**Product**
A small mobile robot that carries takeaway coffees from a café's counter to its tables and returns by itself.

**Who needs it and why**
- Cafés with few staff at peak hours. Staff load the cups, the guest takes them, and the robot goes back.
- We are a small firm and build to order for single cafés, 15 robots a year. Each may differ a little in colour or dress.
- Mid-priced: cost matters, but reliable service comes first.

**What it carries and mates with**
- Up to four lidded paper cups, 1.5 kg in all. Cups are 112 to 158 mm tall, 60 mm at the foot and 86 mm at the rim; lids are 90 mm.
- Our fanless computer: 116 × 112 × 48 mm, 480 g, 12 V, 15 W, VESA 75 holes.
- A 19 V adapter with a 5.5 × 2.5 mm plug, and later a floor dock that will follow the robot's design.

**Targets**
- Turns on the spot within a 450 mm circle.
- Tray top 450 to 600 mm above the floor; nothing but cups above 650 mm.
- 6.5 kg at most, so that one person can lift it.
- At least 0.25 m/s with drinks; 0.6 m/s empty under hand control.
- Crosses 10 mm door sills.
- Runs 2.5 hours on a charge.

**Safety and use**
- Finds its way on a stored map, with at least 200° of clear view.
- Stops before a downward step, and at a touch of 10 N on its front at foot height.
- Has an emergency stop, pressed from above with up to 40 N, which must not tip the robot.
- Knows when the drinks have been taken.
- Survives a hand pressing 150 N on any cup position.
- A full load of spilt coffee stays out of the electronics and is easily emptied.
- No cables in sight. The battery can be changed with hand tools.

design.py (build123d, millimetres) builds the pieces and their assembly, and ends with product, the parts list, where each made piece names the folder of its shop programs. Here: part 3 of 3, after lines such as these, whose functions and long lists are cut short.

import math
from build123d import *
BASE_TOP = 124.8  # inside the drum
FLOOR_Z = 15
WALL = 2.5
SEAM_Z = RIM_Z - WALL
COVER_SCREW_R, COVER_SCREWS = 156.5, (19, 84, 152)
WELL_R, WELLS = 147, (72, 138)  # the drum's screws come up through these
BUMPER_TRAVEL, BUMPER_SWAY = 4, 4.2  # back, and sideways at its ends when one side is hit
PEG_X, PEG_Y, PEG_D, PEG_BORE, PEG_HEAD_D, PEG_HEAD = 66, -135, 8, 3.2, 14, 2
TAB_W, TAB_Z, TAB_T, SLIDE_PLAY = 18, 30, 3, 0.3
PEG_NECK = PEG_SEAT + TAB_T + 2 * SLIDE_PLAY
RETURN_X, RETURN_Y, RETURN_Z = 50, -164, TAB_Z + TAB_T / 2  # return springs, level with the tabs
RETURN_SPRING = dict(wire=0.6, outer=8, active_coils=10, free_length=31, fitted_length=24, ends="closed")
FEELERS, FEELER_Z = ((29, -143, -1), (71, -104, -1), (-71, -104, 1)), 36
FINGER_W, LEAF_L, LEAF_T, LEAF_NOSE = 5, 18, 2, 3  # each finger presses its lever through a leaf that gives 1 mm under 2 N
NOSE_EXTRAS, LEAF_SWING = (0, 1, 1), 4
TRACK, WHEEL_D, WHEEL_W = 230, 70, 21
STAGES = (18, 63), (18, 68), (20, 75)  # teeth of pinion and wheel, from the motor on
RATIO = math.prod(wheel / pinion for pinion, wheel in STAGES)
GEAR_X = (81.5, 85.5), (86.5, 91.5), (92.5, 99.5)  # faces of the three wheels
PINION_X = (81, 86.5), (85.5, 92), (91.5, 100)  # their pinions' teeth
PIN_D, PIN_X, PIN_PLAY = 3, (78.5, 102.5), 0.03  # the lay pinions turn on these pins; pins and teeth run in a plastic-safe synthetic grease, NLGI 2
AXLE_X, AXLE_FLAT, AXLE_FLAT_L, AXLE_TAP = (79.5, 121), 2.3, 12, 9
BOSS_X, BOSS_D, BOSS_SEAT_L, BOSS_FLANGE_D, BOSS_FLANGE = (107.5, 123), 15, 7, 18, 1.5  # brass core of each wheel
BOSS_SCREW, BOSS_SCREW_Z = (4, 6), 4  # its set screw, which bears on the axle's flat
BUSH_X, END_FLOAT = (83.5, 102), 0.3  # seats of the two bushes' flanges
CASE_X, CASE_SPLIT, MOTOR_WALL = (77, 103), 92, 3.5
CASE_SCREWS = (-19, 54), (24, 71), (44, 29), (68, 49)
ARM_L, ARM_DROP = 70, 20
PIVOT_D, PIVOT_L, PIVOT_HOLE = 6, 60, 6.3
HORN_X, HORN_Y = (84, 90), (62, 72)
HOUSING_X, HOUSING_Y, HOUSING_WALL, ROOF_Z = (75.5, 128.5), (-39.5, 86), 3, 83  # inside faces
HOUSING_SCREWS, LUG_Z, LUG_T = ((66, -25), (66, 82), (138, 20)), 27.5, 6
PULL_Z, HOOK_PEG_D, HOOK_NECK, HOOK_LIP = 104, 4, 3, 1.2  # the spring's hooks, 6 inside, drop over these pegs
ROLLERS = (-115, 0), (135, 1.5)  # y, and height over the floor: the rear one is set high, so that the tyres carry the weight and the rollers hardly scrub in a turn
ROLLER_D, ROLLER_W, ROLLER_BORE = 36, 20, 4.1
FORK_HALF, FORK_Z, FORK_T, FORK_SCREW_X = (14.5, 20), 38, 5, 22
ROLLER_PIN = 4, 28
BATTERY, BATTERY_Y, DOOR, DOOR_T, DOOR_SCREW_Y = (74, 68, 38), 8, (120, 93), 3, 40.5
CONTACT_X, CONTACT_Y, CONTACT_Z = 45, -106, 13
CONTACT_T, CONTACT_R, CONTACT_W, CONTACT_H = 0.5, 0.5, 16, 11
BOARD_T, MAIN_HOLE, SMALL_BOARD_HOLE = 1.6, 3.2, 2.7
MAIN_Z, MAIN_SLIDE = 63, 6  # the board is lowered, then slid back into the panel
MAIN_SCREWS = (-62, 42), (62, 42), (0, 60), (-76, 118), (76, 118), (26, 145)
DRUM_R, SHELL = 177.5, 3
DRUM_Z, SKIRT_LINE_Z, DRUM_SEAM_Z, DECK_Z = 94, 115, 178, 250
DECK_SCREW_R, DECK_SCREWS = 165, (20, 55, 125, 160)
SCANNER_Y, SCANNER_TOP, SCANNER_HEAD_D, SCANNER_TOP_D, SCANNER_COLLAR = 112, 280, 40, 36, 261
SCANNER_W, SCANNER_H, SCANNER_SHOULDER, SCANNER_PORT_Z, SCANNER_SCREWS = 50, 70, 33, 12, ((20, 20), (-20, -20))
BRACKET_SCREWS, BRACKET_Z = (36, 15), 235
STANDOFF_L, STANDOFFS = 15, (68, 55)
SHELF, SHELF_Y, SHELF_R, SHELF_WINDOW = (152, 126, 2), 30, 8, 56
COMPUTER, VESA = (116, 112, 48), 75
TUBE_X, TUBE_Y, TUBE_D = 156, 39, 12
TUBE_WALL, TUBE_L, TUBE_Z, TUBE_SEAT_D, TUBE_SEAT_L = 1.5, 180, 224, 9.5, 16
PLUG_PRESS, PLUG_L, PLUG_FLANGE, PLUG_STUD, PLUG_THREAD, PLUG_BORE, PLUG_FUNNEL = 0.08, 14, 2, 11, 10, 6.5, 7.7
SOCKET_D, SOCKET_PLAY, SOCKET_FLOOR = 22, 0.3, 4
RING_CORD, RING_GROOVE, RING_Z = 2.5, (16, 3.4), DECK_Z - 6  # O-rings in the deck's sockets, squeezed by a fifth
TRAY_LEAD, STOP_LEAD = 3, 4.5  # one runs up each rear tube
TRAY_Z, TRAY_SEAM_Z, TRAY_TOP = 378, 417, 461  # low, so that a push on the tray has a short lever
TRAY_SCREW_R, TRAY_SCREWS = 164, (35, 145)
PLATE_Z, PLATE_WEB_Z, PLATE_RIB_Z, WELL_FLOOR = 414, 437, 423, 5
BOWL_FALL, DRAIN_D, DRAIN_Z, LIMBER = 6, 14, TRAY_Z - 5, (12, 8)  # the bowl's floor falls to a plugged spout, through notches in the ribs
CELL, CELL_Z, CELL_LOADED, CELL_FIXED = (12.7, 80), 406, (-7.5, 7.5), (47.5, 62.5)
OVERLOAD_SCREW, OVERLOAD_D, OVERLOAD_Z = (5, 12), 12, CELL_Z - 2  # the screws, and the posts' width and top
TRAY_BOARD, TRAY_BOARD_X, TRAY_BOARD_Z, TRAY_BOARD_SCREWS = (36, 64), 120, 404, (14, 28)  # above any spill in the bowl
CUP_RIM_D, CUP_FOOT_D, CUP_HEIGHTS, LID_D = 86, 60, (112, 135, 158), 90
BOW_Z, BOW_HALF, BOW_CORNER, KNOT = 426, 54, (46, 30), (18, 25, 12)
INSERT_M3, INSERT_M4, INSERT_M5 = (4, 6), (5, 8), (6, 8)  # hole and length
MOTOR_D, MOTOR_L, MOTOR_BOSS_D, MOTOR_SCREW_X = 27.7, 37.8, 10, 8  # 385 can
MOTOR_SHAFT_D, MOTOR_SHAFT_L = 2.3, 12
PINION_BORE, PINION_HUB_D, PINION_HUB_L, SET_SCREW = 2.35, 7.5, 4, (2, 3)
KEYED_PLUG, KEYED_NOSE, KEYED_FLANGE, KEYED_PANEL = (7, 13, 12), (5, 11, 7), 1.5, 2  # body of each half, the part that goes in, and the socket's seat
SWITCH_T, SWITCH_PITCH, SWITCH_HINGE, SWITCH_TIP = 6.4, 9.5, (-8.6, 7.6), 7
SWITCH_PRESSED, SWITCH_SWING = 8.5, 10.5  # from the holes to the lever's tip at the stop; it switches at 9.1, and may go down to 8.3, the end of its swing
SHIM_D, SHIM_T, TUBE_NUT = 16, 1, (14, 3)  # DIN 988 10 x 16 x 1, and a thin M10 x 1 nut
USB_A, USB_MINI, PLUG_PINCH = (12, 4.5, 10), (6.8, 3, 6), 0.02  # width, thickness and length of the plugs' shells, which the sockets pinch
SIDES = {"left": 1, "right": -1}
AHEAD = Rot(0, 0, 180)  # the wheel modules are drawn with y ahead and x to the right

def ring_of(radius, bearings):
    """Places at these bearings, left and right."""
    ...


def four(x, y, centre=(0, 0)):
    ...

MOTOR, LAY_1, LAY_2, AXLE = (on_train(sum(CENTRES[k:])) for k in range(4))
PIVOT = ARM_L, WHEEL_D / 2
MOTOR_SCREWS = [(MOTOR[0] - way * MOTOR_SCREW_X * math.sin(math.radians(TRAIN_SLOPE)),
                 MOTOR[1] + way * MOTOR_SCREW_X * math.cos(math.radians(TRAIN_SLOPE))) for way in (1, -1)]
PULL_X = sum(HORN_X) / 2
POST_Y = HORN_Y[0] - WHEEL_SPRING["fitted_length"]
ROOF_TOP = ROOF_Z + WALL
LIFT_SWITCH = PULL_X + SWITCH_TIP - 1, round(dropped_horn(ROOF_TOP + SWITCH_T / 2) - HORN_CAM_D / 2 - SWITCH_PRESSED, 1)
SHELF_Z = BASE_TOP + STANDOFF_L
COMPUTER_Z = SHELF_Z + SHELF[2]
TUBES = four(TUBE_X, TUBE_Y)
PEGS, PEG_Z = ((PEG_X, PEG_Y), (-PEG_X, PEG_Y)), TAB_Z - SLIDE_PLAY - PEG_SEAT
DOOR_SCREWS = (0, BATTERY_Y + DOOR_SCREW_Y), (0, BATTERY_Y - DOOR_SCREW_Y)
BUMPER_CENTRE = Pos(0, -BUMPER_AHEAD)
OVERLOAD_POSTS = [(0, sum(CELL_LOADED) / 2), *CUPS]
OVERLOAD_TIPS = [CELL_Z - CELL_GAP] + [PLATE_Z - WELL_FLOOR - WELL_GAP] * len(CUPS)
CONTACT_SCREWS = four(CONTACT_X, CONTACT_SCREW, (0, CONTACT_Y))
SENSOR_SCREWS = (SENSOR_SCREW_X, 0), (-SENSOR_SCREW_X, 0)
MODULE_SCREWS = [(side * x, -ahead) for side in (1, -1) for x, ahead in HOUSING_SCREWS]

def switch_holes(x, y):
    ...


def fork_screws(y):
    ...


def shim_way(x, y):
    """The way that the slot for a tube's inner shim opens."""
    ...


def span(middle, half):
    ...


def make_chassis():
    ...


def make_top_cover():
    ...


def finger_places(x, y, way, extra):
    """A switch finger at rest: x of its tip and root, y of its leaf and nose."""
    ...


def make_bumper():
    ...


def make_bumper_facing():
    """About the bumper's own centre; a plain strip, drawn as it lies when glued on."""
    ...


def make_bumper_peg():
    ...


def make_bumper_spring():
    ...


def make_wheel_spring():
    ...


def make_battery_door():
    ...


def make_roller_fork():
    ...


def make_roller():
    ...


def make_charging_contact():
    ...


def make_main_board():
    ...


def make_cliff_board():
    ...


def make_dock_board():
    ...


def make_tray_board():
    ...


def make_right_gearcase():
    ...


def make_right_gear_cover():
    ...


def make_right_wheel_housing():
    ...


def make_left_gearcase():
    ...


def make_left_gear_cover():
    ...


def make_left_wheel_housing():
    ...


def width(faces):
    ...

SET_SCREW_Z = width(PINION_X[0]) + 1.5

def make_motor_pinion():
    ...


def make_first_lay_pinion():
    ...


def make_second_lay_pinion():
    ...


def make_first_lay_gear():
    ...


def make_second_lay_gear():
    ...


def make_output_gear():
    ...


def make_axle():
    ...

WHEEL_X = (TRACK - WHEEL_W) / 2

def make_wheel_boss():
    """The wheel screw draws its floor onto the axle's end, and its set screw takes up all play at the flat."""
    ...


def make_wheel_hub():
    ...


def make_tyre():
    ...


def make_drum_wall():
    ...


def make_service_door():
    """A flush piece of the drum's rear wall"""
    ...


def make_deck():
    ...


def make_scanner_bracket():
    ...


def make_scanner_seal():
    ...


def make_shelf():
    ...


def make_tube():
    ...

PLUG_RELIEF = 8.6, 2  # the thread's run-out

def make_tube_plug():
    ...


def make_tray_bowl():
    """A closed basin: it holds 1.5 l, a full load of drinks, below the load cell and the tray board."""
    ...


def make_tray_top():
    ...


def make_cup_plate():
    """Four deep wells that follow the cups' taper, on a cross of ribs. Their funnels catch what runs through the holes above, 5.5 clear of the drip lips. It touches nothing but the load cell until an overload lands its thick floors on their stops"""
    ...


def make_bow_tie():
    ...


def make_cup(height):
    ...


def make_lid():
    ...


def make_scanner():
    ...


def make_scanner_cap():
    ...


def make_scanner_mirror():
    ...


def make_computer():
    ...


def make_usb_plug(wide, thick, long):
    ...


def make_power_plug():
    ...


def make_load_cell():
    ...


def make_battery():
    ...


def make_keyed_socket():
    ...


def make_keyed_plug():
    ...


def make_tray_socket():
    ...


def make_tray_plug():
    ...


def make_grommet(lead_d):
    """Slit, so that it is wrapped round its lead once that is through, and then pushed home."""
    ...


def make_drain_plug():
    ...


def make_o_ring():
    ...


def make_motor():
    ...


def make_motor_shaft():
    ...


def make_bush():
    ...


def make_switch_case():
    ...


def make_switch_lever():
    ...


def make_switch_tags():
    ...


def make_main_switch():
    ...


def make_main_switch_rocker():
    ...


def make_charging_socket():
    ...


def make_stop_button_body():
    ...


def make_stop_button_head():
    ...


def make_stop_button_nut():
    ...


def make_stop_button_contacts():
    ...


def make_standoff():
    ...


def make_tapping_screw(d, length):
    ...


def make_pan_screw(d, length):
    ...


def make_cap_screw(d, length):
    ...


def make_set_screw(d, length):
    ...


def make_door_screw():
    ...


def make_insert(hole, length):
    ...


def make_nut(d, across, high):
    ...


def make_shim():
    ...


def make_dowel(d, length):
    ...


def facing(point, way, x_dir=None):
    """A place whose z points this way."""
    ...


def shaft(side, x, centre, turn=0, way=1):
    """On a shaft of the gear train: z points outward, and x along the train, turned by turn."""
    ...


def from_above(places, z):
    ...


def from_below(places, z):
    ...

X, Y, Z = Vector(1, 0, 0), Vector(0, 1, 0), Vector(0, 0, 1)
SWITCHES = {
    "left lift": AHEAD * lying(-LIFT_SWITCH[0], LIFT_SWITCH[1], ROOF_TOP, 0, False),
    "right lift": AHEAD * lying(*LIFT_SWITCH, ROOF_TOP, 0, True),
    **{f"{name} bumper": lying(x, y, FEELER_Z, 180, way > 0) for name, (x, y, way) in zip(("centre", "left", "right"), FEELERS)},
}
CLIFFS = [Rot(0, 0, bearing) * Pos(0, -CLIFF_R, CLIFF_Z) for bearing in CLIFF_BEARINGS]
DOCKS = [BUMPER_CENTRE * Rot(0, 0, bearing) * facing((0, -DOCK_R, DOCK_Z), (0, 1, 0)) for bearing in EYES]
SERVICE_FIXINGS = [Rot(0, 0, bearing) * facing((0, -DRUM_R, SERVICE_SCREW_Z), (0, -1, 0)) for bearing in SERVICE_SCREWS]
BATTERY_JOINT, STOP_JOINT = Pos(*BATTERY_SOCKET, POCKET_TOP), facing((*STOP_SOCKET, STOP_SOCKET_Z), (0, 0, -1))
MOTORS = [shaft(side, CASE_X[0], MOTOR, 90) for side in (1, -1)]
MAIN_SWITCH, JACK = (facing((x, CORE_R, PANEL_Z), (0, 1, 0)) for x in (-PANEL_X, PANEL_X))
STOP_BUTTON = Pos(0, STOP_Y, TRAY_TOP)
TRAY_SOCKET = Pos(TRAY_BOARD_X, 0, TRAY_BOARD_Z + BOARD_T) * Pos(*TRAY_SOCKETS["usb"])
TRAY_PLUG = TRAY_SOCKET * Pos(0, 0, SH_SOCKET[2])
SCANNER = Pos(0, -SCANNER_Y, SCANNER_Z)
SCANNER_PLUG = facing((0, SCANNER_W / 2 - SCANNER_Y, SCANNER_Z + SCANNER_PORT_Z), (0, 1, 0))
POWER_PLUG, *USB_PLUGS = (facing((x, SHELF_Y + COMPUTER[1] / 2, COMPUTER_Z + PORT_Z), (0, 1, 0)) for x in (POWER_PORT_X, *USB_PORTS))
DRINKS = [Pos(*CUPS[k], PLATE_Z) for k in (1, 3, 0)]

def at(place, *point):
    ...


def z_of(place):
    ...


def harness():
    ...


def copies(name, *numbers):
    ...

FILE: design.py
def every(name, count):
    return copies(name, *range(1, count + 1))


def put(names, way=None, travel=30):
    names = [names] if isinstance(names, str) else names
    return {"put": names, "from": list(way), "travel": travel} if way else {"put": names}


def group(name, *steps):
    return {"group": name, "steps": list(steps)}


def microswitch(k):
    return [f"Switch {part}-{k}" for part in ("case", "lever", "tags")]


def module_steps(name, side, k):
    """One wheel module, built aside."""
    out, hand, wheel = X * side, name.capitalize(), shaft(side, WHEEL_X, AXLE)
    pair = lambda piece: copies(piece, 2 * k - 1, 2 * k)
    return [
        group(f"{name} motor", put([f"Motor-{k}", f"Motor shaft-{k}"]), put(f"Motor pinion-{k}", out), put(f"Pinion screw-{k}", at(MOTORS[k - 1], 1, 0, 0) - MOTORS[k - 1].position, 10)),
        group(f"{name} lay 1", put(f"First lay pinion-{k}"), put(f"First lay gear-{k}", -out)),
        group(f"{name} lay 2", put(f"Second lay pinion-{k}"), put(f"Second lay gear-{k}", -out)),
        group(f"{name} axle", put(f"Axle-{k}"), put(f"Output gear-{k}", out, 40)),
        group(f"{name} cover", put(f"{hand} gear cover-1"), put(f"Bush-{2 * k}", -out)),
        group(f"{name} wheel", put(f"Wheel hub-{k}"), put(f"Wheel boss-{k}", out)),
        group(f"{name} arm",
              put(f"{hand} gearcase-1"), put([f"Bush-{2 * k - 1}", *pair("Gear pin")], out, 40),
              put(f"@{name} motor", -out), put(pair("Motor screw"), out),
              put(f"@{name} lay 1", out), put(f"@{name} lay 2", out), put(f"@{name} axle", out),
              put(f"@{name} cover", out, 40), put(copies("Gearcase screw", *range(4 * k - 3, 4 * k + 1)), out),
              put(f"@{name} wheel", out), put(f"Wheel screw-{k}", out),
              put(f"Boss screw-{k}", at(wheel, 1, 0, 0) - wheel.position, 40), put(f"Tyre-{k}", out)),
        group(f"{name} module",
              put(f"{hand} wheel housing-1"), put(f"@{name} arm", -Y, 130),
              put(f"Pivot pin-{k}", out, 70),
              put(microswitch(k), Z), put(pair("Lift switch screw"), Z), put(f"Wheel spring-{k}", Z)),
    ]


def shim_steps(first, way):
    """The four inner shims of deck or bowl go in from its open side, then along their slots."""
    return [{"put": [f"Tube shim-{k}"], "path": [list(shim_way(*tube) * 21), list(way * 50)]} for k, tube in enumerate(TUBES, first)]


def assembly_order():
    over_tube = Vector(TUBE_X, TUBE_Y) - Vector(TRAY_PLUG.position.X, TRAY_PLUG.position.Y)
    return [
        *module_steps("left", 1, 1), *module_steps("right", -1, 2),
        *[group(f"roller {k}", put(f"Roller fork-{k}"), put(f"Roller-{k}", -Z, 40), put(f"Roller pin-{k}", X, 40)) for k in (1, 2)],
        *[group(f"tube {k}", put(f"Tube-{k}"), put(f"Tube plug-{k}", -Z), put(f"Tube plug-{k + 4}", Z)) for k in (1, 2, 3, 4)],
        group("bumper", put("Bumper-1"), put("Bumper facing-1", -Y), *[step for k, dock in enumerate(DOCKS, 1) for step in (put(f"Dock board-{k}", z_of(dock)), put(copies("Dock screw", 2 * k - 1, 2 * k), z_of(dock)))]),
        group("cover", put("Top cover-1"), put(every("Shelf insert", 4), Z), put("Stop socket-1", Z)),
        group("computer", put("Shelf-1"), put("Computer-1", Z), put(every("Computer screw", 4), -Z)),
        group("scanner", put("Scanner bracket-1"), put(["Scanner-1", "Scanner cap-1", "Scanner mirror-1"], Z, 40), put(every("Scanner screw", 2), -Z), put("Scanner seal-1", Z, 45)),
        group("drum wall", put("Drum wall-1"), put(every("Drum insert", 4), -Z), *[put(f"Service insert-{k}", z_of(place)) for k, place in enumerate(SERVICE_FIXINGS, 1)]),
        group("tray top", put("Tray top-1"), put(every("Tray insert", 4), -Z),
              put(["Stop button body-1", "Stop button head-1"], Z), put("Stop button nut-1", -Z, 50), put("Stop button contacts-1", -Z, 50)),
        group("tray board", put("Tray board-1"), put("Tray socket-1", Z)),
        group("tray",
              put("Tray bowl-1"), put(every("Overload insert", 5), Z), *shim_steps(5, Z), put("@tray board", Z, 40), put(every("Tray board screw", 4), Z, 40),
              put("Load cell-1", Z), put(every("Load cell screw", 2), -Z, 45),
              put("Cup plate-1", Z), put(every("Cup plate screw", 2), Z),
              # The stops are set by the scale's own reading, with the bowl standing on its tube sockets: the middle one first
              put(every("Overload screw", 5), -Z, 40), put("Drain plug-1", -Z)),
        group("upper body",
              put("Deck-1"), put(every("Deck insert", 8) + every("Bracket insert", 4), -Z, 70),
              *shim_steps(1, -Z), put(every("Tube seal", 4), Z),
              put("@scanner", -Z, 110), put(every("Bracket screw", 4), -Z, 70), {"put": ["Scanner plug-1"], "path": [list(Y * 32), list(Z * -70)]},
              *[put(f"@tube {k}", Z, 50) for k in (1, 2, 3, 4)], put(every("Tube washer", 4), -Z, 50), put(every("Tube nut", 4), -Z, 50),
              put("@tray", Z, 50), put(copies("Tube washer", 5, 6, 7, 8), Z), put(copies("Tube nut", 5, 6, 7, 8), Z),
              # With the tray still open, both finished leads are pulled up their tubes on a draw wire: the tray's by its plug, the stop's by its ferrules. The grommets follow
              {"put": ["Tray plug-1"], "path": [list(Z * 20), list(over_tube), list(Z * -350)]},
              put(["Grommet-1", "Stop grommet-1"], -Z, 50), put(["Grommet-2", "Stop grommet-2"], Z), put("@tray top", Z, 50), put(every("Tray screw", 4), -Z, 50),
              put("@drum wall", -Z), put(every("Deck screw", 8), -Z, 100)),
        put("Chassis-1"), put(every("Door insert", 2), -Z),
        put(["@roller 1"], Z, 80), put(["@roller 2"], Z, 80), put(every("Fork screw", 4), Z, 60),
        put(every("Charging contact", 2), Z, 80), put(every("Contact screw", 4), Z, 70),
        put(every("Cliff board", 3), Z, 70), put(every("Cliff screw", 6), Z, 70),
        *[put(microswitch(k), Z, 60) for k in (3, 4, 5)], put(every("Bumper switch screw", 6), Z, 60),
        put("Battery socket-1", -Z, 60),
        put(["Main switch-1", "Main switch rocker-1"], Y, 40), put("Charging socket-1", Y, 40), put("Socket nut-1", -Y, 20),
        put(every("Bumper spring", 2), -Y, 40), put("@bumper", -Y, 180), put(every("Bumper peg", 2), Z, 60), put(every("Peg screw", 2), Z, 70),
        put("@left module", Z, 90), put("@right module", Z, 90), put(every("Module screw", 6), Z, 90),
        {"put": ["Main board-1"], "path": [list(Y * -MAIN_SLIDE), list(Z * 50)]}, put(every("Board screw", 6), Z),
        put("@cover", Z, 50), put(every("Cover screw", 6), Z, 60),
        put("Battery plug-1", -Z, 55), put("Battery-1", -Z, 50), put("Battery door-1", -Z), put(every("Door screw", 2), -Z),
        put(every("Standoff", 4), Z), put("@computer", Z), put(every("Shelf screw", 4), Z, 60),
        put(["Power plug-1", "USB plug-1"], Y, 15),
        put("@upper body", Z, 110), put(every("Drum screw", 4), -Z, 130),
        put(copies("USB plug", 2, 3), Y, 110), {"put": ["Stop plug-1"], "path": [list(Z * 16), list(Y * 80)]},  # through the service opening
        put("Service door-1", Y), *[put(f"Service screw-{k}", z_of(place)) for k, place in enumerate(SERVICE_FIXINGS, 1)],
        put("Bow tie-1", -Y),
        *[step for k, size in enumerate(("Small", "Medium", "Large"), 1) for step in (put(f"{size} cup-1", Z, 40), put(f"Lid-{k}", Z))],
    ]


# ---- What is made, what is bought, and how it moves

BLACK, GREY = "#1d1d1f plastic", "#2c2c2e plastic"


def made(material, finish, *names):
    return {name: {"folder": name.lower().replace(" ", "_"), "material": material, "finish": finish} for name in names}


def standard(size, *names):
    return {name: {"bought": size} for name in names}


def unit(name, material, finish, grams, **more):
    return {"bought": name, "material": material, "finish": finish, "grams": grams, **more}


def thread(male, d, pitch, z0, z1, places=((0, 0),)):
    return [{"male": male, "d": d, "pitch": pitch, "from": [x, y, z0], "to": [x, y, z1]} for x, y in places]


def piece_list():
    motor = "brushed DC motor 385, 12 V, 9500 rpm, 5 mN m, with 52-count Hall encoder on its tail"
    switch = "subminiature microswitch with lever, 20 x 10, 5 A, solder"
    rocker = "rectangular rocker switch 21 x 15, cut-out 19.2 x 13, 1-pole, 10 A"
    jack = "charging jack for a 5.5 x 2.5 plug, M12 x 1 neck with nut, 24 V 5 A"
    stop = "mushroom emergency stop for a 3 mm panel, hole 22.3, latching, 2 NC, 10 A, IP65"
    scanner = "laser scanner URG-04LX-UG01, 240 degrees, 5 V 2.5 W, with its own mirror motor"
    pieces = {
        **made("PA12", BLACK, "Chassis", "Top cover", "Bumper", "Battery door", "Roller fork", "Wheel hub", "Scanner bracket", "Cup plate",
               "Left gearcase", "Right gearcase", "Left gear cover", "Right gear cover", "Left wheel housing", "Right wheel housing"),
        **made("PA12", GREY, "Drum wall", "Service door", "Deck", "Tray bowl", "Tray top"),
        **made("foam", "black rubber", "Scanner seal", "Bumper facing"),
        **made("acetal (POM)", "white plastic", "First lay gear", "Second lay gear", "Output gear", "Bumper peg"),
        **made("acetal (POM)", BLACK, "Roller"),
        **made("brass C360", "brass", "Motor pinion", "First lay pinion", "Second lay pinion", "Wheel boss"),
        **made("stainless steel 303", "stainless steel", "Axle"),
        **made("stainless steel 304", "stainless steel", "Wheel spring", "Bumper spring"),
        **made("rubber NR", "black rubber", "Tyre"),
        **made("brass C260", "nickel", "Charging contact"),
        **made("aluminium 5052-H32", "aluminium", "Shelf"),
        **made("aluminium 6061-T6", "aluminium", "Tube", "Tube plug"),
        **made("FR4", "green plastic", "Main board", "Cliff board", "Dock board", "Tray board"),
        **standard("TAPPING 2.9x9.5", "Cover screw", "Board screw"),
        **standard("TAPPING 2.9x13", "Gearcase screw", "Fork screw", "Module screw"),
        **standard("TAPPING 2.9x16", "Peg screw"),
        **standard("TAPPING 2.9x6.5", "Contact screw"),
        **standard("TAPPING 2.2x6.5", "Cliff screw", "Dock screw", "Tray board screw"),
        **standard("TAPPING 2.2x13", "Lift switch screw", "Bumper switch screw"),
        **standard("ISO4026 M2x3", "Pinion screw"), **standard("ISO4026 M4x6", "Boss screw"),
        **standard("ISO7045 M2.5x6", "Motor screw"),
        **standard("ISO7045 M3x8", "Wheel screw", "Scanner screw", "Bracket screw", "Deck screw", "Tray screw"),
        **standard("ISO7045 M4x8", "Computer screw", "Shelf screw"),
        **standard("ISO10642 M3x10", "Door screw", "Service screw"),
        **standard("ISO4762 M4x55", "Drum screw"),
        **standard("ISO4762 M4x16", "Cup plate screw"),
        **standard("ISO4762 M5x16", "Load cell screw"),
        **standard("ISO4026 M5x12", "Overload screw"), **standard("INSERT M5x8", "Overload insert"),
        **standard("INSERT M3x6", "Door insert", "Service insert", "Deck insert", "Bracket insert", "Tray insert"),
        **standard("INSERT M4x8", "Shelf insert", "Drum insert"),
        **standard("ORING 12x2.5", "Tube seal"),
        **standard("ISO2338 3x24", "Gear pin"), **standard("ISO2338 4x28", "Roller pin"), **standard("ISO2338 6x60", "Pivot pin"),
        "Tube nut": unit("thin panel nut M10x1, hexagon 14, 3 thick, brass", "brass", "nickel", 2.5, threads=thread(False, PLUG_THREAD, 1, 0, TUBE_NUT[1])),
        **{name: unit("shim ring 10 x 16 x 1, steel, DIN 988", "steel", "steel", 1) for name in ("Tube shim", "Tube washer")},
        "Bush": unit("flanged sintered bush 6 x 10 x 6, flange 14 x 2", "sintered bronze SINT-A50, oil-soaked", "bronze", 3),
        "Standoff": unit("male-female hexagon standoff M4 x 15 + 8, 7 across flats, brass", "brass", "brass", 5.4,
                         threads=thread(True, 4, 0.7, 0, -8) + thread(False, 4, 0.7, STANDOFF_L, STANDOFF_L - 8)),
        "Motor": unit(motor, "steel", "zinc steel", 74, threads=thread(False, 2.5, 0.45, 0, -3, [(MOTOR_SCREW_X, 0), (-MOTOR_SCREW_X, 0)])),
        "Motor shaft": unit(motor, "steel", "steel", 5),
        "Switch case": unit(switch, "pbt", "black plastic", 1.3),
        "Switch lever": unit(switch, "stainless steel 301", "stainless steel", 0.15),
        "Switch tags": unit(switch, "brass", "silver-plated", 0.28),
        "Main switch": unit(rocker, "pa66", "black plastic", 3),
        "Main switch rocker": unit(rocker, "pa66", "black plastic", 1),
        "Charging socket": unit(jack, "pa6, glass-filled", "black plastic", 2.6, threads=thread(True, 12, 1, -14, 0)),
        "Socket nut": unit(jack, "brass, nickel-plated", "nickel", 2, threads=thread(False, 12, 1, 0, 4.3)),
        "Stop button body": unit(stop, "pa6", "black plastic", 14, threads=thread(True, 22, 1.5, -13, -0.5)),
        "Stop button head": unit(stop, "pa6", "red plastic", 14),
        "Stop button nut": unit(stop, "pa6", "grey plastic", 4, threads=thread(False, 22, 1.5, -SHELL - 6, -SHELL)),
        "Stop button contacts": unit(stop, "pa6", "grey plastic", 28),
        "Scanner": unit(scanner, "PC", "#111114 plastic", 137, threads=thread(False, 3, 0.5, 0, 6, SCANNER_SCREWS)),
        "Scanner cap": unit(scanner, "aluminium", "aluminium", 3),
        "Scanner mirror": unit(scanner, "PC", "chrome", 20),
        "Battery": unit("lithium-ion battery pack 4S2P 18650, 14.8 V 6 Ah, with protection board and thermistor", "steel", "blue plastic", 400),
        "Battery socket": unit("keyed three-way power socket, 3 mm pitch, 8.5 A, snap-in", "pa66", "black plastic", 1.5),
        "Battery plug": unit("keyed three-way power plug, 3 mm pitch, 8.5 A, on the battery's lead", "pa66", "black plastic", 1.5),
        "Stop socket": unit("keyed four-way power socket, 3 mm pitch, 8.5 A, snap-in", "pa66", "black plastic", 1.5),
        "Stop plug": unit("keyed four-way power plug, 3 mm pitch, 8.5 A, on the stop button's lead", "pa66", "black plastic", 1.5),
        "Tray socket": unit("keyed four-way board socket JST BM04B-SRSS-TB, 1 mm pitch", "pa66", "white plastic", 0.1),
        "Tray plug": unit("keyed four-way plug JST SHR-04V-S, 1 mm pitch, on the tray's USB lead", "pbt", "white plastic", 0.1),
        "Grommet": unit("slit sleeve grommet for a 6.5 hole and a 3 mm lead", "silicone", "black rubber", 0.3),
        "Stop grommet": unit("slit sleeve grommet for a 6.5 hole and a 4.5 mm lead", "silicone", "black rubber", 0.2),
        "Drain plug": unit("flanged stopper with pull tab for a 14 mm hole", "silicone", "black rubber", 2.5),
        "Computer": unit("fanless mini computer, 12 V 15 W, Wi-Fi, three USB ports, VESA 75", "aluminium", "dark grey paint", 480,
                         threads=thread(False, 4, 0.7, 0, 7, four(VESA / 2, VESA / 2))),
        "Load cell": unit("bar load cell 5 kg, 80 x 12.7 x 12.7, potted IP65, with lead", "aluminium", "aluminium", 28,
                          threads=thread(False, 4, 0.7, CELL[0], 0, [(0, y) for y in CELL_LOADED]) + thread(False, 5, 0.8, 0, CELL[0], [(0, y) for y in CELL_FIXED])),
        "USB plug": unit("USB-A plug, moulded on its lead", "PVC", "black plastic", 6),
        "Scanner plug": unit("USB Mini-B plug, moulded on its lead", "PVC", "black plastic", 3),
        "Power plug": unit("DC barrel plug 5.5 x 2.5, moulded on its lead", "PVC", "black plastic", 5),
        "Bow tie": unit("ready-tied satin bow tie", "fabric", "#c0202c fabric", 9),
        "Small cup": unit("paper cup 12 oz", "card", "#6e1a2b paint", 14, prop=True),
        "Medium cup": unit("paper cup 16 oz", "card", "#6e1a2b paint", 17, prop=True),
        "Large cup": unit("paper cup 20 oz", "card", "#6e1a2b paint", 20, prop=True),
        "Lid": unit("sip lid for 90 mm cups", "PS", "#efe8dc plastic", 3, prop=True),
    }
    pieces["Tube plug"]["threads"] = thread(True, PLUG_THREAD, 1, PLUG_FLANGE + PLUG_STUD, PLUG_FLANGE + PLUG_RELIEF[1])
    return pieces


def hinge(name, on, point, axis=X, **more):
    return {"name": name, "type": "hinge", "on": on, "moves": name, "at": list(point), "axis": list(axis), **more}


def slide(name, point, axis, travel, **more):
    return {"name": name, "type": "slide", "on": "frame", "moves": name, "at": list(point), "axis": list(axis), "range": [0, travel], **more}


def mechanism():
    bodies = {
        "frame": [], "bumper": ["Bumper-1", "Bumper facing-1", *every("Dock board", 3), *every("Dock screw", 6)],
        "front roller": ["Roller-1"], "rear roller": ["Roller-2"], "scanner mirror": ["Scanner mirror-1"],
        "main switch": ["Main switch rocker-1"], "stop button": ["Stop button head-1"], "served cup": ["Medium cup-1", "Lid-2"],
    }
    joints = [
        slide("bumper", (0, PEG_Y, TAB_Z), Y, BUMPER_TRAVEL),
        *[hinge(name, "frame", (0, y, ROLLER_D / 2 + lift)) for name, (y, lift) in zip(("front roller", "rear roller"), ROLLERS)],
        hinge("scanner mirror", "frame", SCANNER.position, Z),
        hinge("main switch", "frame", at(MAIN_SWITCH, 0, 0, 1), at(MAIN_SWITCH, 0, 1, 0) - MAIN_SWITCH.position, range=[0, 20]),
        slide("stop button", at(STOP_BUTTON, 0, 0, 39), -Z, 5),
        slide("served cup", DRINKS[1].position, Z, 120, loose=True),
    ]
    joins = [
        # The inserts are knurled and melted in
        *[[f"{insert}-{k}", host, "press"] for insert, count, host in (("Door insert", 2, "Chassis-1"), ("Shelf insert", 4, "Top cover-1"), ("Drum insert", 4, "Drum wall-1"),
                                                                      ("Service insert", 2, "Drum wall-1"), ("Deck insert", 8, "Deck-1"), ("Bracket insert", 4, "Deck-1"), ("Tray insert", 4, "Tray top-1"),
                                                                      ("Overload insert", 5, "Tray bowl-1")) for k in range(1, count + 1)],
        *[[f"Overload screw-{k}", f"Overload insert-{k}", "glue"] for k in range(1, 6)],  # medium thread locker keeps the setting and seals the thread
        *[[f"Tube plug-{k + 1}", f"Tube-{k % 4 + 1}", "press"] for k in range(8)],
        *[[f"Tube nut-{k}", f"Tube plug-{k}", "glue"] for k in range(1, 9)],  # thread locker
        ["Grommet-1", "Tube plug-1", "press"], ["Grommet-2", "Tube plug-5", "press"], ["Stop grommet-1", "Tube plug-3", "press"], ["Stop grommet-2", "Tube plug-7", "press"],
        *[[seal, "Deck-1", "press"] for seal in every("Tube seal", 4)],  # 17 across, squeezed into grooves of 16
        ["Drain plug-1", "Tray bowl-1", "press"], ["Tray socket-1", "Tray board-1", "solder"],
        # Plugs are held by their spring contacts, and pull out by hand
        *[[plug, "Computer-1", "press"] for plug in ("Power plug-1", *every("USB plug", 3))],
        ["Scanner plug-1", "Scanner-1", "press"], ["Battery plug-1", "Battery socket-1", "press"], ["Stop plug-1", "Stop socket-1", "press"], ["Tray plug-1", "Tray socket-1", "press"],
        ["Main switch-1", "Chassis-1", "snap"], ["Battery socket-1", "Chassis-1", "snap"], ["Stop socket-1", "Top cover-1", "snap"], ["Bow tie-1", "Tray top-1", "glue"], ["Bumper facing-1", "Bumper-1", "glue"],
        ["Small cup-1", "Cup plate-1", "rests"], ["Large cup-1", "Cup plate-1", "rests"],
        *[[f"Lid-{k}", f"{size} cup-1", "snap"] for k, size in enumerate(("Small", "Medium", "Large"), 1)],
    ]
    stops = [{"joint": "bumper", "at": end, "between": ["Bumper-1", "Bumper peg-1"]} for end in (0, BUMPER_TRAVEL)]
    couples, springs, followers = [], [], []
    drives = [{"joint": "scanner mirror", "by": ["Scanner-1", "Scanner mirror-1"], "rated": 0.002, "peak": 0.005, "speed": 3600, "brake": False}]
    for k, (name, side) in enumerate(SIDES.items(), 1):
        hand, arm = name.capitalize(), f"{name} arm"
        case, cover, pins = f"{hand} gearcase-1", f"{hand} gear cover-1", copies("Gear pin", 2 * k - 1, 2 * k)
        train = [f"{name} {part}" for part in ("motor", "lay 1", "lay 2", "wheel")]
        pinions = [f"{piece}-{k}" for piece in ("Motor pinion", "First lay pinion", "Second lay pinion")]
        gears = [f"{piece}-{k}" for piece in ("First lay gear", "Second lay gear", "Output gear")]
        bodies[arm] = [case, cover, f"Motor-{k}", *pins, *copies("Bush", 2 * k - 1, 2 * k), *copies("Motor screw", 2 * k - 1, 2 * k), *copies("Gearcase screw", *range(4 * k - 3, 4 * k + 1))]
        bodies.update(zip(train, ([f"Motor shaft-{k}", pinions[0], f"Pinion screw-{k}"], [gears[0], pinions[1]], [gears[1], pinions[2]],
                                  [gears[2], *(f"{piece}-{k}" for piece in ("Axle", "Wheel boss", "Boss screw", "Wheel hub", "Tyre", "Wheel screw"))])))
        joints.append(hinge(arm, "frame", shaft(side, sum(HOUSING_X) / 2, PIVOT).position, -X, range=[0, ARM_DROP], lifted=True))
        joints += [hinge(body, arm, shaft(side, x, centre).position) for body, x, centre in zip(train, (CASE_X[0], GEAR_X[0][1], GEAR_X[1][1], TRACK / 2), (MOTOR, LAY_1, LAY_2, AXLE))]
        stops += [{"joint": arm, "at": end, "between": [case, f"{hand} wheel housing-1"]} for end in (0, ARM_DROP)]
        couples += [{"follows": train[n], "drive": train[n + 1], "ratio": -STAGES[n][1] / STAGES[n][0], "between": [pinions[n], gears[n]]} for n in (2, 1, 0)]
        # Thread locker on the screws that turn or shake
        joins += [[screw, host, "glue"] for screw, host in ((f"Wheel screw-{k}", f"Axle-{k}"), (f"Boss screw-{k}", f"Wheel boss-{k}"), (f"Pinion screw-{k}", pinions[0]),
                                                           *((screw, f"Motor-{k}") for screw in copies("Motor screw", 2 * k - 1, 2 * k)))]
        # The gears and the hub sit on knurls; the tyre is stretched over its rim and keyed
        joins += [[a, b, "press"] for a, b in ((gears[0], pinions[1]), (gears[1], pinions[2]), (gears[2], f"Axle-{k}"), (f"Wheel boss-{k}", f"Wheel hub-{k}"), (f"Tyre-{k}", f"Wheel hub-{k}"),
                                               (f"Bush-{2 * k - 1}", case), (f"Bush-{2 * k}", cover), (pins[0], case), (pins[1], case))]
        springs += [
            {"copy": f"Wheel spring-{k}", "from": ["frame", [side * PULL_X, -POST_Y, PULL_Z]], "to": [arm, [side * PULL_X, -HORN_Y[0], PULL_Z]]},
            {"copy": f"Bumper spring-{k}", "from": ["bumper", [side * RETURN_X, RETURN_Y, RETURN_Z]], "to": ["frame", [side * RETURN_X, RETURN_Y + RETURN_SPRING["fitted_length"], RETURN_Z]]},
        ]
        # The motor runs at 5 mN m, and gives 33 where its driver limits it to 3 A; three stages pass 85 percent of it
        drives.append({"joint": train[3], "by": [f"Motor-{k}", f"Motor shaft-{k}"], "rated": round(0.005 * RATIO * 0.85, 2), "peak": round(0.033 * RATIO * 0.85, 1), "speed": 1145, "brake": False})
    for k, ((name, place), presser) in enumerate(zip(SWITCHES.items(), ("Left gearcase-1", "Right gearcase-1", "Bumper-1", "left leaf", "right leaf")), 1):
        lever = f"{name} switch"
        bodies[lever] = [f"Switch lever-{k}"]
        joints.append(hinge(lever, "frame", at(place, *SWITCH_HINGE, SWITCH_T / 2), at(place, 0, 0, -1) - place.position, range=[0, SWITCH_SWING]))
        followers.append({"joint": lever, "between": [f"Switch lever-{k}", presser], "toward": -1})
    limbs, (low, high) = [], span(FEELER_Z + SWITCH_T / 2, SWITCH_T / 2)
    for k, name, (x, y, way), extra in zip((4, 5), SIDES, FEELERS[1:], NOSE_EXTRAS[1:]):
        tip, root, leaf, nose = finger_places(x, y, way, extra)
        start, end = sorted((root + way * LEAF_T, tip + way * 3))
        limbs.append({"name": f"{name} leaf", "of": "Bumper-1", "box": [[start, leaf - 2 * LEAF_T, low], [end, nose + 1, high]],
                      "at": [root + way * LEAF_T, leaf - LEAF_T / 2, (low + high) / 2], "axis": [0, 0, -way], "range": [0, LEAF_SWING]})
        followers.append({"joint": f"{name} leaf", "between": [f"{name} leaf", f"Switch lever-{k}"], "toward": -1})
    return dict(bodies=bodies, joints=joints, joins=joins, stops=stops, couples=couples, springs=springs, followers=followers, limbs=limbs, drives=drives)


if __name__ == "__main__":
    both, rearward = (1, -1), (0, 1, 0)
    tapping, short, long = make_tapping_screw(2.9, 9.5), make_tapping_screw(2.9, 6.5), make_tapping_screw(2.9, 13)
    peg_screw, grommet, stop_grommet, o_ring = make_tapping_screw(2.9, 16), make_grommet(TRAY_LEAD), make_grommet(STOP_LEAD), make_o_ring()
    tiny, tiny_long = make_tapping_screw(2.2, 6.5), make_tapping_screw(2.2, 13)
    m2_5, m3, m4 = make_pan_screw(2.5, 6), make_pan_screw(3, 8), make_pan_screw(4, 8)
    m3_insert, m4_insert, m5_insert, overload_screw = make_insert(*INSERT_M3), make_insert(*INSERT_M4), make_insert(*INSERT_M5), make_set_screw(*OVERLOAD_SCREW)
    drum_screw, plate_screw, cell_screw, door_screw = make_cap_screw(4, 55), make_cap_screw(4, 16), make_cap_screw(5, 16), make_door_screw()
    motor, motor_shaft, motor_pinion, bush, gear_pin = make_motor(), make_motor_shaft(), make_motor_pinion(), make_bush(), make_dowel(PIN_D, width(PIN_X))
    pinions, set_screw = [place * Pos(0, 0, PINION_X[0][0] - CASE_X[0]) for place in MOTORS], make_set_screw(*SET_SCREW)
    first_pinion, second_pinion = make_first_lay_pinion(), make_second_lay_pinion()
    first_gear, second_gear, output_gear = make_first_lay_gear(), make_second_lay_gear(), make_output_gear()

    axle, hub, tyre, pivot_pin = make_axle(), make_wheel_hub(), make_tyre(), make_dowel(PIVOT_D, PIVOT_L)
    boss, boss_screw, bosses = make_wheel_boss(), make_set_screw(*BOSS_SCREW), [shaft(side, BOSS_X[0], AXLE) for side in both]
    wheel_spring, bumper_spring, peg, contact = make_wheel_spring(), make_bumper_spring(), make_bumper_peg(), make_charging_contact()
    fork, roller, roller_pin = make_roller_fork(), make_roller(), make_dowel(*ROLLER_PIN)
    switch_case, switch_lever, switch_tags = make_switch_case(), make_switch_lever(), make_switch_tags()
    cliff_board, dock_board, standoff, usb_plug, lid = make_cliff_board(), make_dock_board(), make_standoff(), make_usb_plug(*USB_A), make_lid()
    tube, plug, shim, washer, nut = make_tube(), make_tube_plug(), make_shim(), make_shim(), make_nut(PLUG_THREAD, *TUBE_NUT)
    tube_ends = from_below(TUBES, TUBE_Z) + from_above(TUBES, TUBE_Z + TUBE_L)
    keyed_socket, keyed_plug, side_on = make_keyed_socket(), Pos(0, 0, -KEYED_FLANGE) * make_keyed_plug(), AHEAD * Location(Plane.YZ)
    shelf_posts, hangers = four(*STANDOFFS, (0, SHELF_Y)), four(*BRACKET_SCREWS, (0, -SCANNER_Y))

    assembly = Compound(children=[
        Location() * make_chassis(),  # Chassis-1
        Location() * make_top_cover(),  # Top cover-1
        *[place * tapping for place in from_above(ring_of(COVER_SCREW_R, COVER_SCREWS), SEAM_Z + WALL)],  # Cover screw
        Location() * make_bumper(),  # Bumper-1
        BUMPER_CENTRE * make_bumper_facing(),  # Bumper facing-1
        *[place * peg for place in from_above(PEGS, PEG_Z)],  # Bumper peg
        *[place * peg_screw for place in from_above(PEGS, PEG_Z + PEG_NECK + PEG_HEAD)],  # Peg screw
        *[facing((side * RETURN_X, RETURN_Y, RETURN_Z), rearward) * bumper_spring for side in both],  # Bumper spring
        *[place * switch_case for place in SWITCHES.values()],  # Switch case
        *[place * switch_lever for place in SWITCHES.values()],  # Switch lever
        *[place * switch_tags for place in SWITCHES.values()],  # Switch tags
        *[place * tiny_long for x, y, _ in FEELERS for place in from_above(switch_holes(x, y), FEELER_Z + SWITCH_T)],  # Bumper switch screw

        AHEAD * make_left_wheel_housing(),  # Left wheel housing-1
        AHEAD * make_right_wheel_housing(),  # Right wheel housing-1
        *[place * long for place in from_above(MODULE_SCREWS, LUG_Z + LUG_T)],  # Module screw
        *[place * tiny_long for side in both for place in from_above(switch_holes(side * LIFT_SWITCH[0], -LIFT_SWITCH[1]), ROOF_TOP + SWITCH_T)],  # Lift switch screw
        *[shaft(side, (sum(HOUSING_X) - PIVOT_L) / 2, PIVOT) * pivot_pin for side in both],  # Pivot pin
        *[facing((side * PULL_X, -POST_Y, PULL_Z), (0, -1, 0)) * wheel_spring for side in both],  # Wheel spring
        side_on * make_left_gearcase(),  # Left gearcase-1
        side_on * make_right_gearcase(),  # Right gearcase-1
        side_on * make_left_gear_cover(),  # Left gear cover-1
        side_on * make_right_gear_cover(),  # Right gear cover-1
        *[shaft(side, CASE_SPLIT + 3, centre) * long for side in both for centre in CASE_SCREWS],  # Gearcase screw
        *[place * motor for place in MOTORS],  # Motor
        *[place * motor_shaft for place in MOTORS],  # Motor shaft
        *[shaft(side, CASE_X[0] + MOTOR_WALL, centre) * m2_5 for side in both for centre in MOTOR_SCREWS],  # Motor screw
        *[place * motor_pinion for place in pinions],  # Motor pinion
        *[place * facing((MOTOR_SHAFT_D / 2 + SET_SCREW[1], 0, SET_SCREW_Z), (1, 0, 0)) * set_screw for place in pinions],  # Pinion screw
        *[shaft(side, PIN_X[0], centre) * gear_pin for side in both for centre in (LAY_1, LAY_2)],  # Gear pin
        *[shaft(side, GEAR_X[0][0], LAY_1) * first_gear for side in both],  # First lay gear
        *[shaft(side, GEAR_X[0][0], LAY_1, 180 / STAGES[1][0]) * first_pinion for side in both],  # First lay pinion
        *[shaft(side, GEAR_X[1][0], LAY_2) * second_gear for side in both],  # Second lay gear
        *[shaft(side, GEAR_X[1][0], LAY_2, 180 / STAGES[2][0]) * second_pinion for side in both],  # Second lay pinion
        *[shaft(side, GEAR_X[2][0], AXLE) * output_gear for side in both],  # Output gear
        *[shaft(side, x, AXLE, way=way) * bush for side in both for x, way in zip(BUSH_X, both)],  # Bush
        *[shaft(side, AXLE_X[0], AXLE) * axle for side in both],  # Axle
        *[place * boss for place in bosses],  # Wheel boss
        *[place * facing((AXLE_FLAT + BOSS_SCREW[1], 0, BOSS_SCREW_Z), (1, 0, 0)) * boss_screw for place in bosses],  # Boss screw
        *[shaft(side, WHEEL_X, AXLE) * hub for side in both],  # Wheel hub
        *[shaft(side, TRACK / 2, AXLE) * tyre for side in both],  # Tyre
        *[shaft(side, BOSS_X[1], AXLE) * m3 for side in both],  # Wheel screw

        *[Pos(0, y, lift) * fork for y, lift in ROLLERS],  # Roller fork
        *[facing((-ROLLER_W / 2, y, ROLLER_D / 2 + lift), (1, 0, 0)) * roller for y, lift in ROLLERS],  # Roller
        *[facing((-ROLLER_PIN[1] / 2, y, ROLLER_D / 2 + lift), (1, 0, 0)) * roller_pin for y, lift in ROLLERS],  # Roller pin
        *[place * long for y, lift in ROLLERS for place in from_above(fork_screws(y), FORK_Z + FORK_T + lift)],  # Fork screw
        Pos(0, BATTERY_Y, FLOOR_Z + DOOR_T) * make_battery(),  # Battery-1
        BATTERY_JOINT * keyed_socket,  # Battery socket-1
        BATTERY_JOINT * keyed_plug,  # Battery plug-1
        Pos(0, BATTERY_Y, FLOOR_Z) * make_battery_door(),  # Battery door-1
        *[place * m3_insert for place in from_below(DOOR_SCREWS, FLOOR_Z + DOOR_T)],  # Door insert
        *[place * door_screw for place in from_below(DOOR_SCREWS, FLOOR_Z)],  # Door screw
        *[Location((side * CONTACT_X, CONTACT_Y, CONTACT_Z), (0, 0, 90)) * contact for side in both],  # Charging contact
        *[place * short for place in from_above(CONTACT_SCREWS, CONTACT_Z + CONTACT_H)],  # Contact screw
        *[place * cliff_board for place in CLIFFS],  # Cliff board
        *[board * place * tiny for board in CLIFFS for place in from_above(SENSOR_SCREWS, BOARD_T)],  # Cliff screw
        *[place * dock_board for place in DOCKS],  # Dock board
        *[board * place * tiny for board in DOCKS for place in from_above(SENSOR_SCREWS, BOARD_T)],  # Dock screw
        Pos(0, 0, MAIN_Z) * make_main_board(),  # Main board-1
        *[place * tapping for place in from_above(MAIN_SCREWS, MAIN_Z + BOARD_T)],  # Board screw
        MAIN_SWITCH * make_main_switch(),  # Main switch-1
        MAIN_SWITCH * make_main_switch_rocker(),  # Main switch rocker-1
        JACK * make_charging_socket(),  # Charging socket-1
        JACK * Pos(0, 0, -WALL - 4.3) * make_nut(12, 14, 4.3),  # Socket nut-1

        *[place * m4_insert for place in from_above(shelf_posts, BASE_TOP)],  # Shelf insert
        *[place * standoff for place in from_above(shelf_posts, BASE_TOP)],  # Standoff
        Pos(0, SHELF_Y, SHELF_Z) * make_shelf(),  # Shelf-1
        *[place * m4 for place in from_above(shelf_posts, COMPUTER_Z)],  # Shelf screw
        Pos(0, SHELF_Y, COMPUTER_Z) * make_computer(),  # Computer-1
        *[place * m4 for place in from_below(four(VESA / 2, VESA / 2, (0, SHELF_Y)), SHELF_Z)],  # Computer screw
        POWER_PLUG * make_power_plug(),  # Power plug-1
        *[place * usb_plug for place in USB_PLUGS],  # USB plug
        STOP_JOINT * keyed_socket,  # Stop socket-1
        STOP_JOINT * keyed_plug,  # Stop plug-1
        Location() * make_drum_wall(),  # Drum wall-1
        Location() * make_service_door(),  # Service door-1
        *[place * Pos(0, 0, -SHELL) * m3_insert for place in SERVICE_FIXINGS],  # Service insert
        *[place * door_screw for place in SERVICE_FIXINGS],  # Service screw
        *[place * m4_insert for place in from_below(ring_of(WELL_R, WELLS), BASE_TOP)],  # Drum insert
        *[place * drum_screw for place in from_below(ring_of(WELL_R, WELLS), SEAM_Z - 3)],  # Drum screw
        Location() * make_deck(),  # Deck-1
        *[place * m3_insert for place in from_below(ring_of(DECK_SCREW_R, DECK_SCREWS), DRUM_SEAM_Z)],  # Deck insert
        *[place * m3 for place in from_below(ring_of(DECK_SCREW_R, DECK_SCREWS), DRUM_SEAM_Z - SHELL)],  # Deck screw
        SCANNER * make_scanner(),  # Scanner-1
        SCANNER * make_scanner_cap(),  # Scanner cap-1
        SCANNER * make_scanner_mirror(),  # Scanner mirror-1
        SCANNER * Pos(0, 0, SCANNER_SHOULDER) * make_scanner_seal(),  # Scanner seal-1
        SCANNER_PLUG * make_usb_plug(*USB_MINI),  # Scanner plug-1
        Pos(0, -SCANNER_Y) * make_scanner_bracket(),  # Scanner bracket-1
        *[SCANNER * place * m3 for place in from_below(SCANNER_SCREWS, -3)],  # Scanner screw
        *[place * m3_insert for place in from_below(hangers, BRACKET_Z)],  # Bracket insert
        *[place * m3 for place in from_below(hangers, BRACKET_Z - 3)],  # Bracket screw

        *[place * tube for place in from_above(TUBES, TUBE_Z)],  # Tube
        *[end * plug for end in tube_ends],  # Tube plug
        *[place * o_ring for place in from_above(TUBES, RING_Z)],  # Tube seal
        *[end * Pos(0, 0, PLUG_FLANGE) * shim for end in tube_ends],  # Tube shim
        *[end * Pos(0, 0, PLUG_FLANGE + SHIM_T + SOCKET_FLOOR) * washer for end in tube_ends],  # Tube washer
        *[end * Pos(0, 0, PLUG_FLANGE + 2 * SHIM_T + SOCKET_FLOOR) * nut for end in tube_ends],  # Tube nut
        *[end * Pos(0, 0, PLUG_FLANGE + PLUG_STUD) * grommet for end in tube_ends[::4]],  # Grommet
        *[end * Pos(0, 0, PLUG_FLANGE + PLUG_STUD) * stop_grommet for end in tube_ends[2::4]],  # Stop grommet
        Location() * make_tray_bowl(),  # Tray bowl-1
        Location() * make_tray_top(),  # Tray top-1
        *[place * m3_insert for place in from_below(ring_of(TRAY_SCREW_R, TRAY_SCREWS), TRAY_SEAM_Z)],  # Tray insert
        *[place * m3 for place in from_below(ring_of(TRAY_SCREW_R, TRAY_SCREWS), TRAY_SEAM_Z - SHELL)],  # Tray screw
        STOP_BUTTON * make_stop_button_body(),  # Stop button body-1
        STOP_BUTTON * make_stop_button_head(),  # Stop button head-1
        STOP_BUTTON * make_stop_button_nut(),  # Stop button nut-1
        STOP_BUTTON * make_stop_button_contacts(),  # Stop button contacts-1
        Pos(0, 0, DRAIN_Z) * make_drain_plug(),  # Drain plug-1
        Pos(TRAY_BOARD_X, 0, TRAY_BOARD_Z) * make_tray_board(),  # Tray board-1
        TRAY_SOCKET * make_tray_socket(),  # Tray socket-1
        TRAY_PLUG * make_tray_plug(),  # Tray plug-1
        *[place * tiny for place in from_above(four(*TRAY_BOARD_SCREWS, (TRAY_BOARD_X, 0)), TRAY_BOARD_Z + BOARD_T)],  # Tray board screw
        Pos(0, 0, CELL_Z) * make_load_cell(),  # Load cell-1
        *[place * cell_screw for place in from_below([(0, y) for y in CELL_FIXED], CELL_Z - 6)],  # Load cell screw
        Location() * make_cup_plate(),  # Cup plate-1
        *[place * plate_screw for place in from_above([(0, y) for y in CELL_LOADED], CELL_Z + CELL[0] + 6)],  # Cup plate screw
        *[place * m5_insert for place in from_above(OVERLOAD_POSTS, OVERLOAD_Z)],  # Overload insert
        *[facing((x, y, tip - OVERLOAD_SCREW[1]), (0, 0, -1)) * overload_screw for (x, y), tip in zip(OVERLOAD_POSTS, OVERLOAD_TIPS)],  # Overload screw
        Pos(0, 0, BOW_Z) * make_bow_tie(),  # Bow tie-1
        DRINKS[0] * make_cup(CUP_HEIGHTS[0]),  # Small cup-1
        DRINKS[1] * make_cup(CUP_HEIGHTS[1]),  # Medium cup-1
        DRINKS[2] * make_cup(CUP_HEIGHTS[2]),  # Large cup-1
        *[place * Location((0, 0, height), (0, 0, -20)) * lid for place, height in zip(DRINKS, CUP_HEIGHTS)],  # Lid
    ])

    product = {
        "name": "Barista coffee delivery robot",
        "yearly": 15,
        "pieces": piece_list(),
        **mechanism(),
        "rolls": {"along": [0, -1, 0], "wheels": [["left wheel", "Tyre-1"], ["right wheel", "Tyre-2"], ["front roller", "Roller-1"], ["rear roller", "Roller-2"]]},
        "tools": [{"on": "Cup plate-1", "at": [0, 0, PLATE_Z], "payload_kg": 1.5}],
        "carries": [{"on": ["Cup plate-1"], "newtons": 15}],
        # Rails, all on the main board
        #   14.8 V, 7.5 A peak: battery (three cores: plus, thermistor, minus; a plug under its door), 10 A fuse in the rear panel, main switch (two cores)
        #   14.8 V, 5.8 A peak, for the motors: from the main switch through the stop button's first contact (the thick pair of its lead, up the right rear tube; a plug behind the service door), which cuts both drivers.
        #     A diode returns braking current to the pack past the open contact, and a suppressor holds the rail under 22 V
        #   19 V, 3 A in: jack (two cores) or the two floor contacts (one core each), to the MAX1873 charger (2 A at most) and, by diodes, to the converters
        #   12 V, 3 A: RPA60 converter for 9 to 36 V in, enabled by the main switch, and a resettable fuse, to the computer (barrel lead); 42 mA through a fuse of its own and the stop button's second contact (the thin pair) to the brake relay
        #   5 V, 1 A: R-78E, live from the main switch or the adapter; 3.3 V, 0.3 A: AMS1117, to the controller, gyro, encoders and sensors
        #   5 V, 0.5 A a port: the computer's USB, to the scanner and the tray board
        #   The four heavy leads each have a plug that fits no other socket: battery JST VH, three ways; main switch VH, two ways; stop button JST NV, two ways, 10 A; computer Micro-Fit, two ways, 5 A
        # Drives and inputs
        #   Each motor: a MOSFET bridge with a driver for each gate and dead time, pulsed down to 12 V and cut at 3 A by comparators, driving or braking; its Hall encoder: a timer of the STM32; both by one six-core lead; its current: an amplifier and an analog input. There are no friction brakes or fans
        #   Three bumper switches (normally closed) and two wheel-drop switches: a digital input each, two-core leads
        #   Three cliff sensors: an analog input each and a pulsed lamp, four-core leads; three dock receivers: a digital input each, three-core leads
        #   Stop button: its second contact drops the brake relay, which puts 4.7 ohms across each motor, and is read at a digital input. After its release the drives stay off until a panel button is pressed
        #   Charger: off unless the controller, which wakes with the adapter and reads the thermistor, holds it on
        #   Load cell: HX711 on the tray board, four-core lead; that board's USB lead runs down the left rear tube
        #   Scanner with its mirror motor, and main board: a USB lead each to the computer
        # The controller's limits. The drives reach 0.7 m/s, but only under a hand-held control and with the tray empty
        #   Driving by itself, or with any weight on the tray: 0.3 m/s. It then stops in 22 mm at friction 0.6, and the middle cliff sensor leads the front roller by 37
        #   Ramps of 0.5 m/s2; a wheel that asks more than its rated torque for 0.3 s ends the run
        #   With more than 1.6 kg on the tray it does not set off
        "cables": harness(),
        # Leads are plugged in as their boards go in, and have no steps of their own
        "order": assembly_order(),
        "show": [
            {"move": {"roll": 600, "scanner mirror": 1800}, "seconds": 2.8},
            {"move": {"roll": 600 + BUMPER_TRAVEL, "bumper": BUMPER_TRAVEL}, "seconds": 0.3},
            {"move": {"roll": 600, "bumper": 0}, "seconds": 0.3},
            {"move": {"roll": 450, "scanner mirror": 2880}, "seconds": 1.2},
            {"move": {"served cup": 110, "scanner mirror": 3960}, "seconds": 1.4},
        ],
        # The mass is an estimate, summed from the base and what stands on it
        "spec": {"grams": 5700, "volts": 14.8, "watts": 25, "run_hours": 2.5, "mates": [["Shelf-1", "VESA 75"]],
                 "loads": [{"on": "Stop button body-1", "newtons": 40, "way": [0, 0, -1]}]},
    }
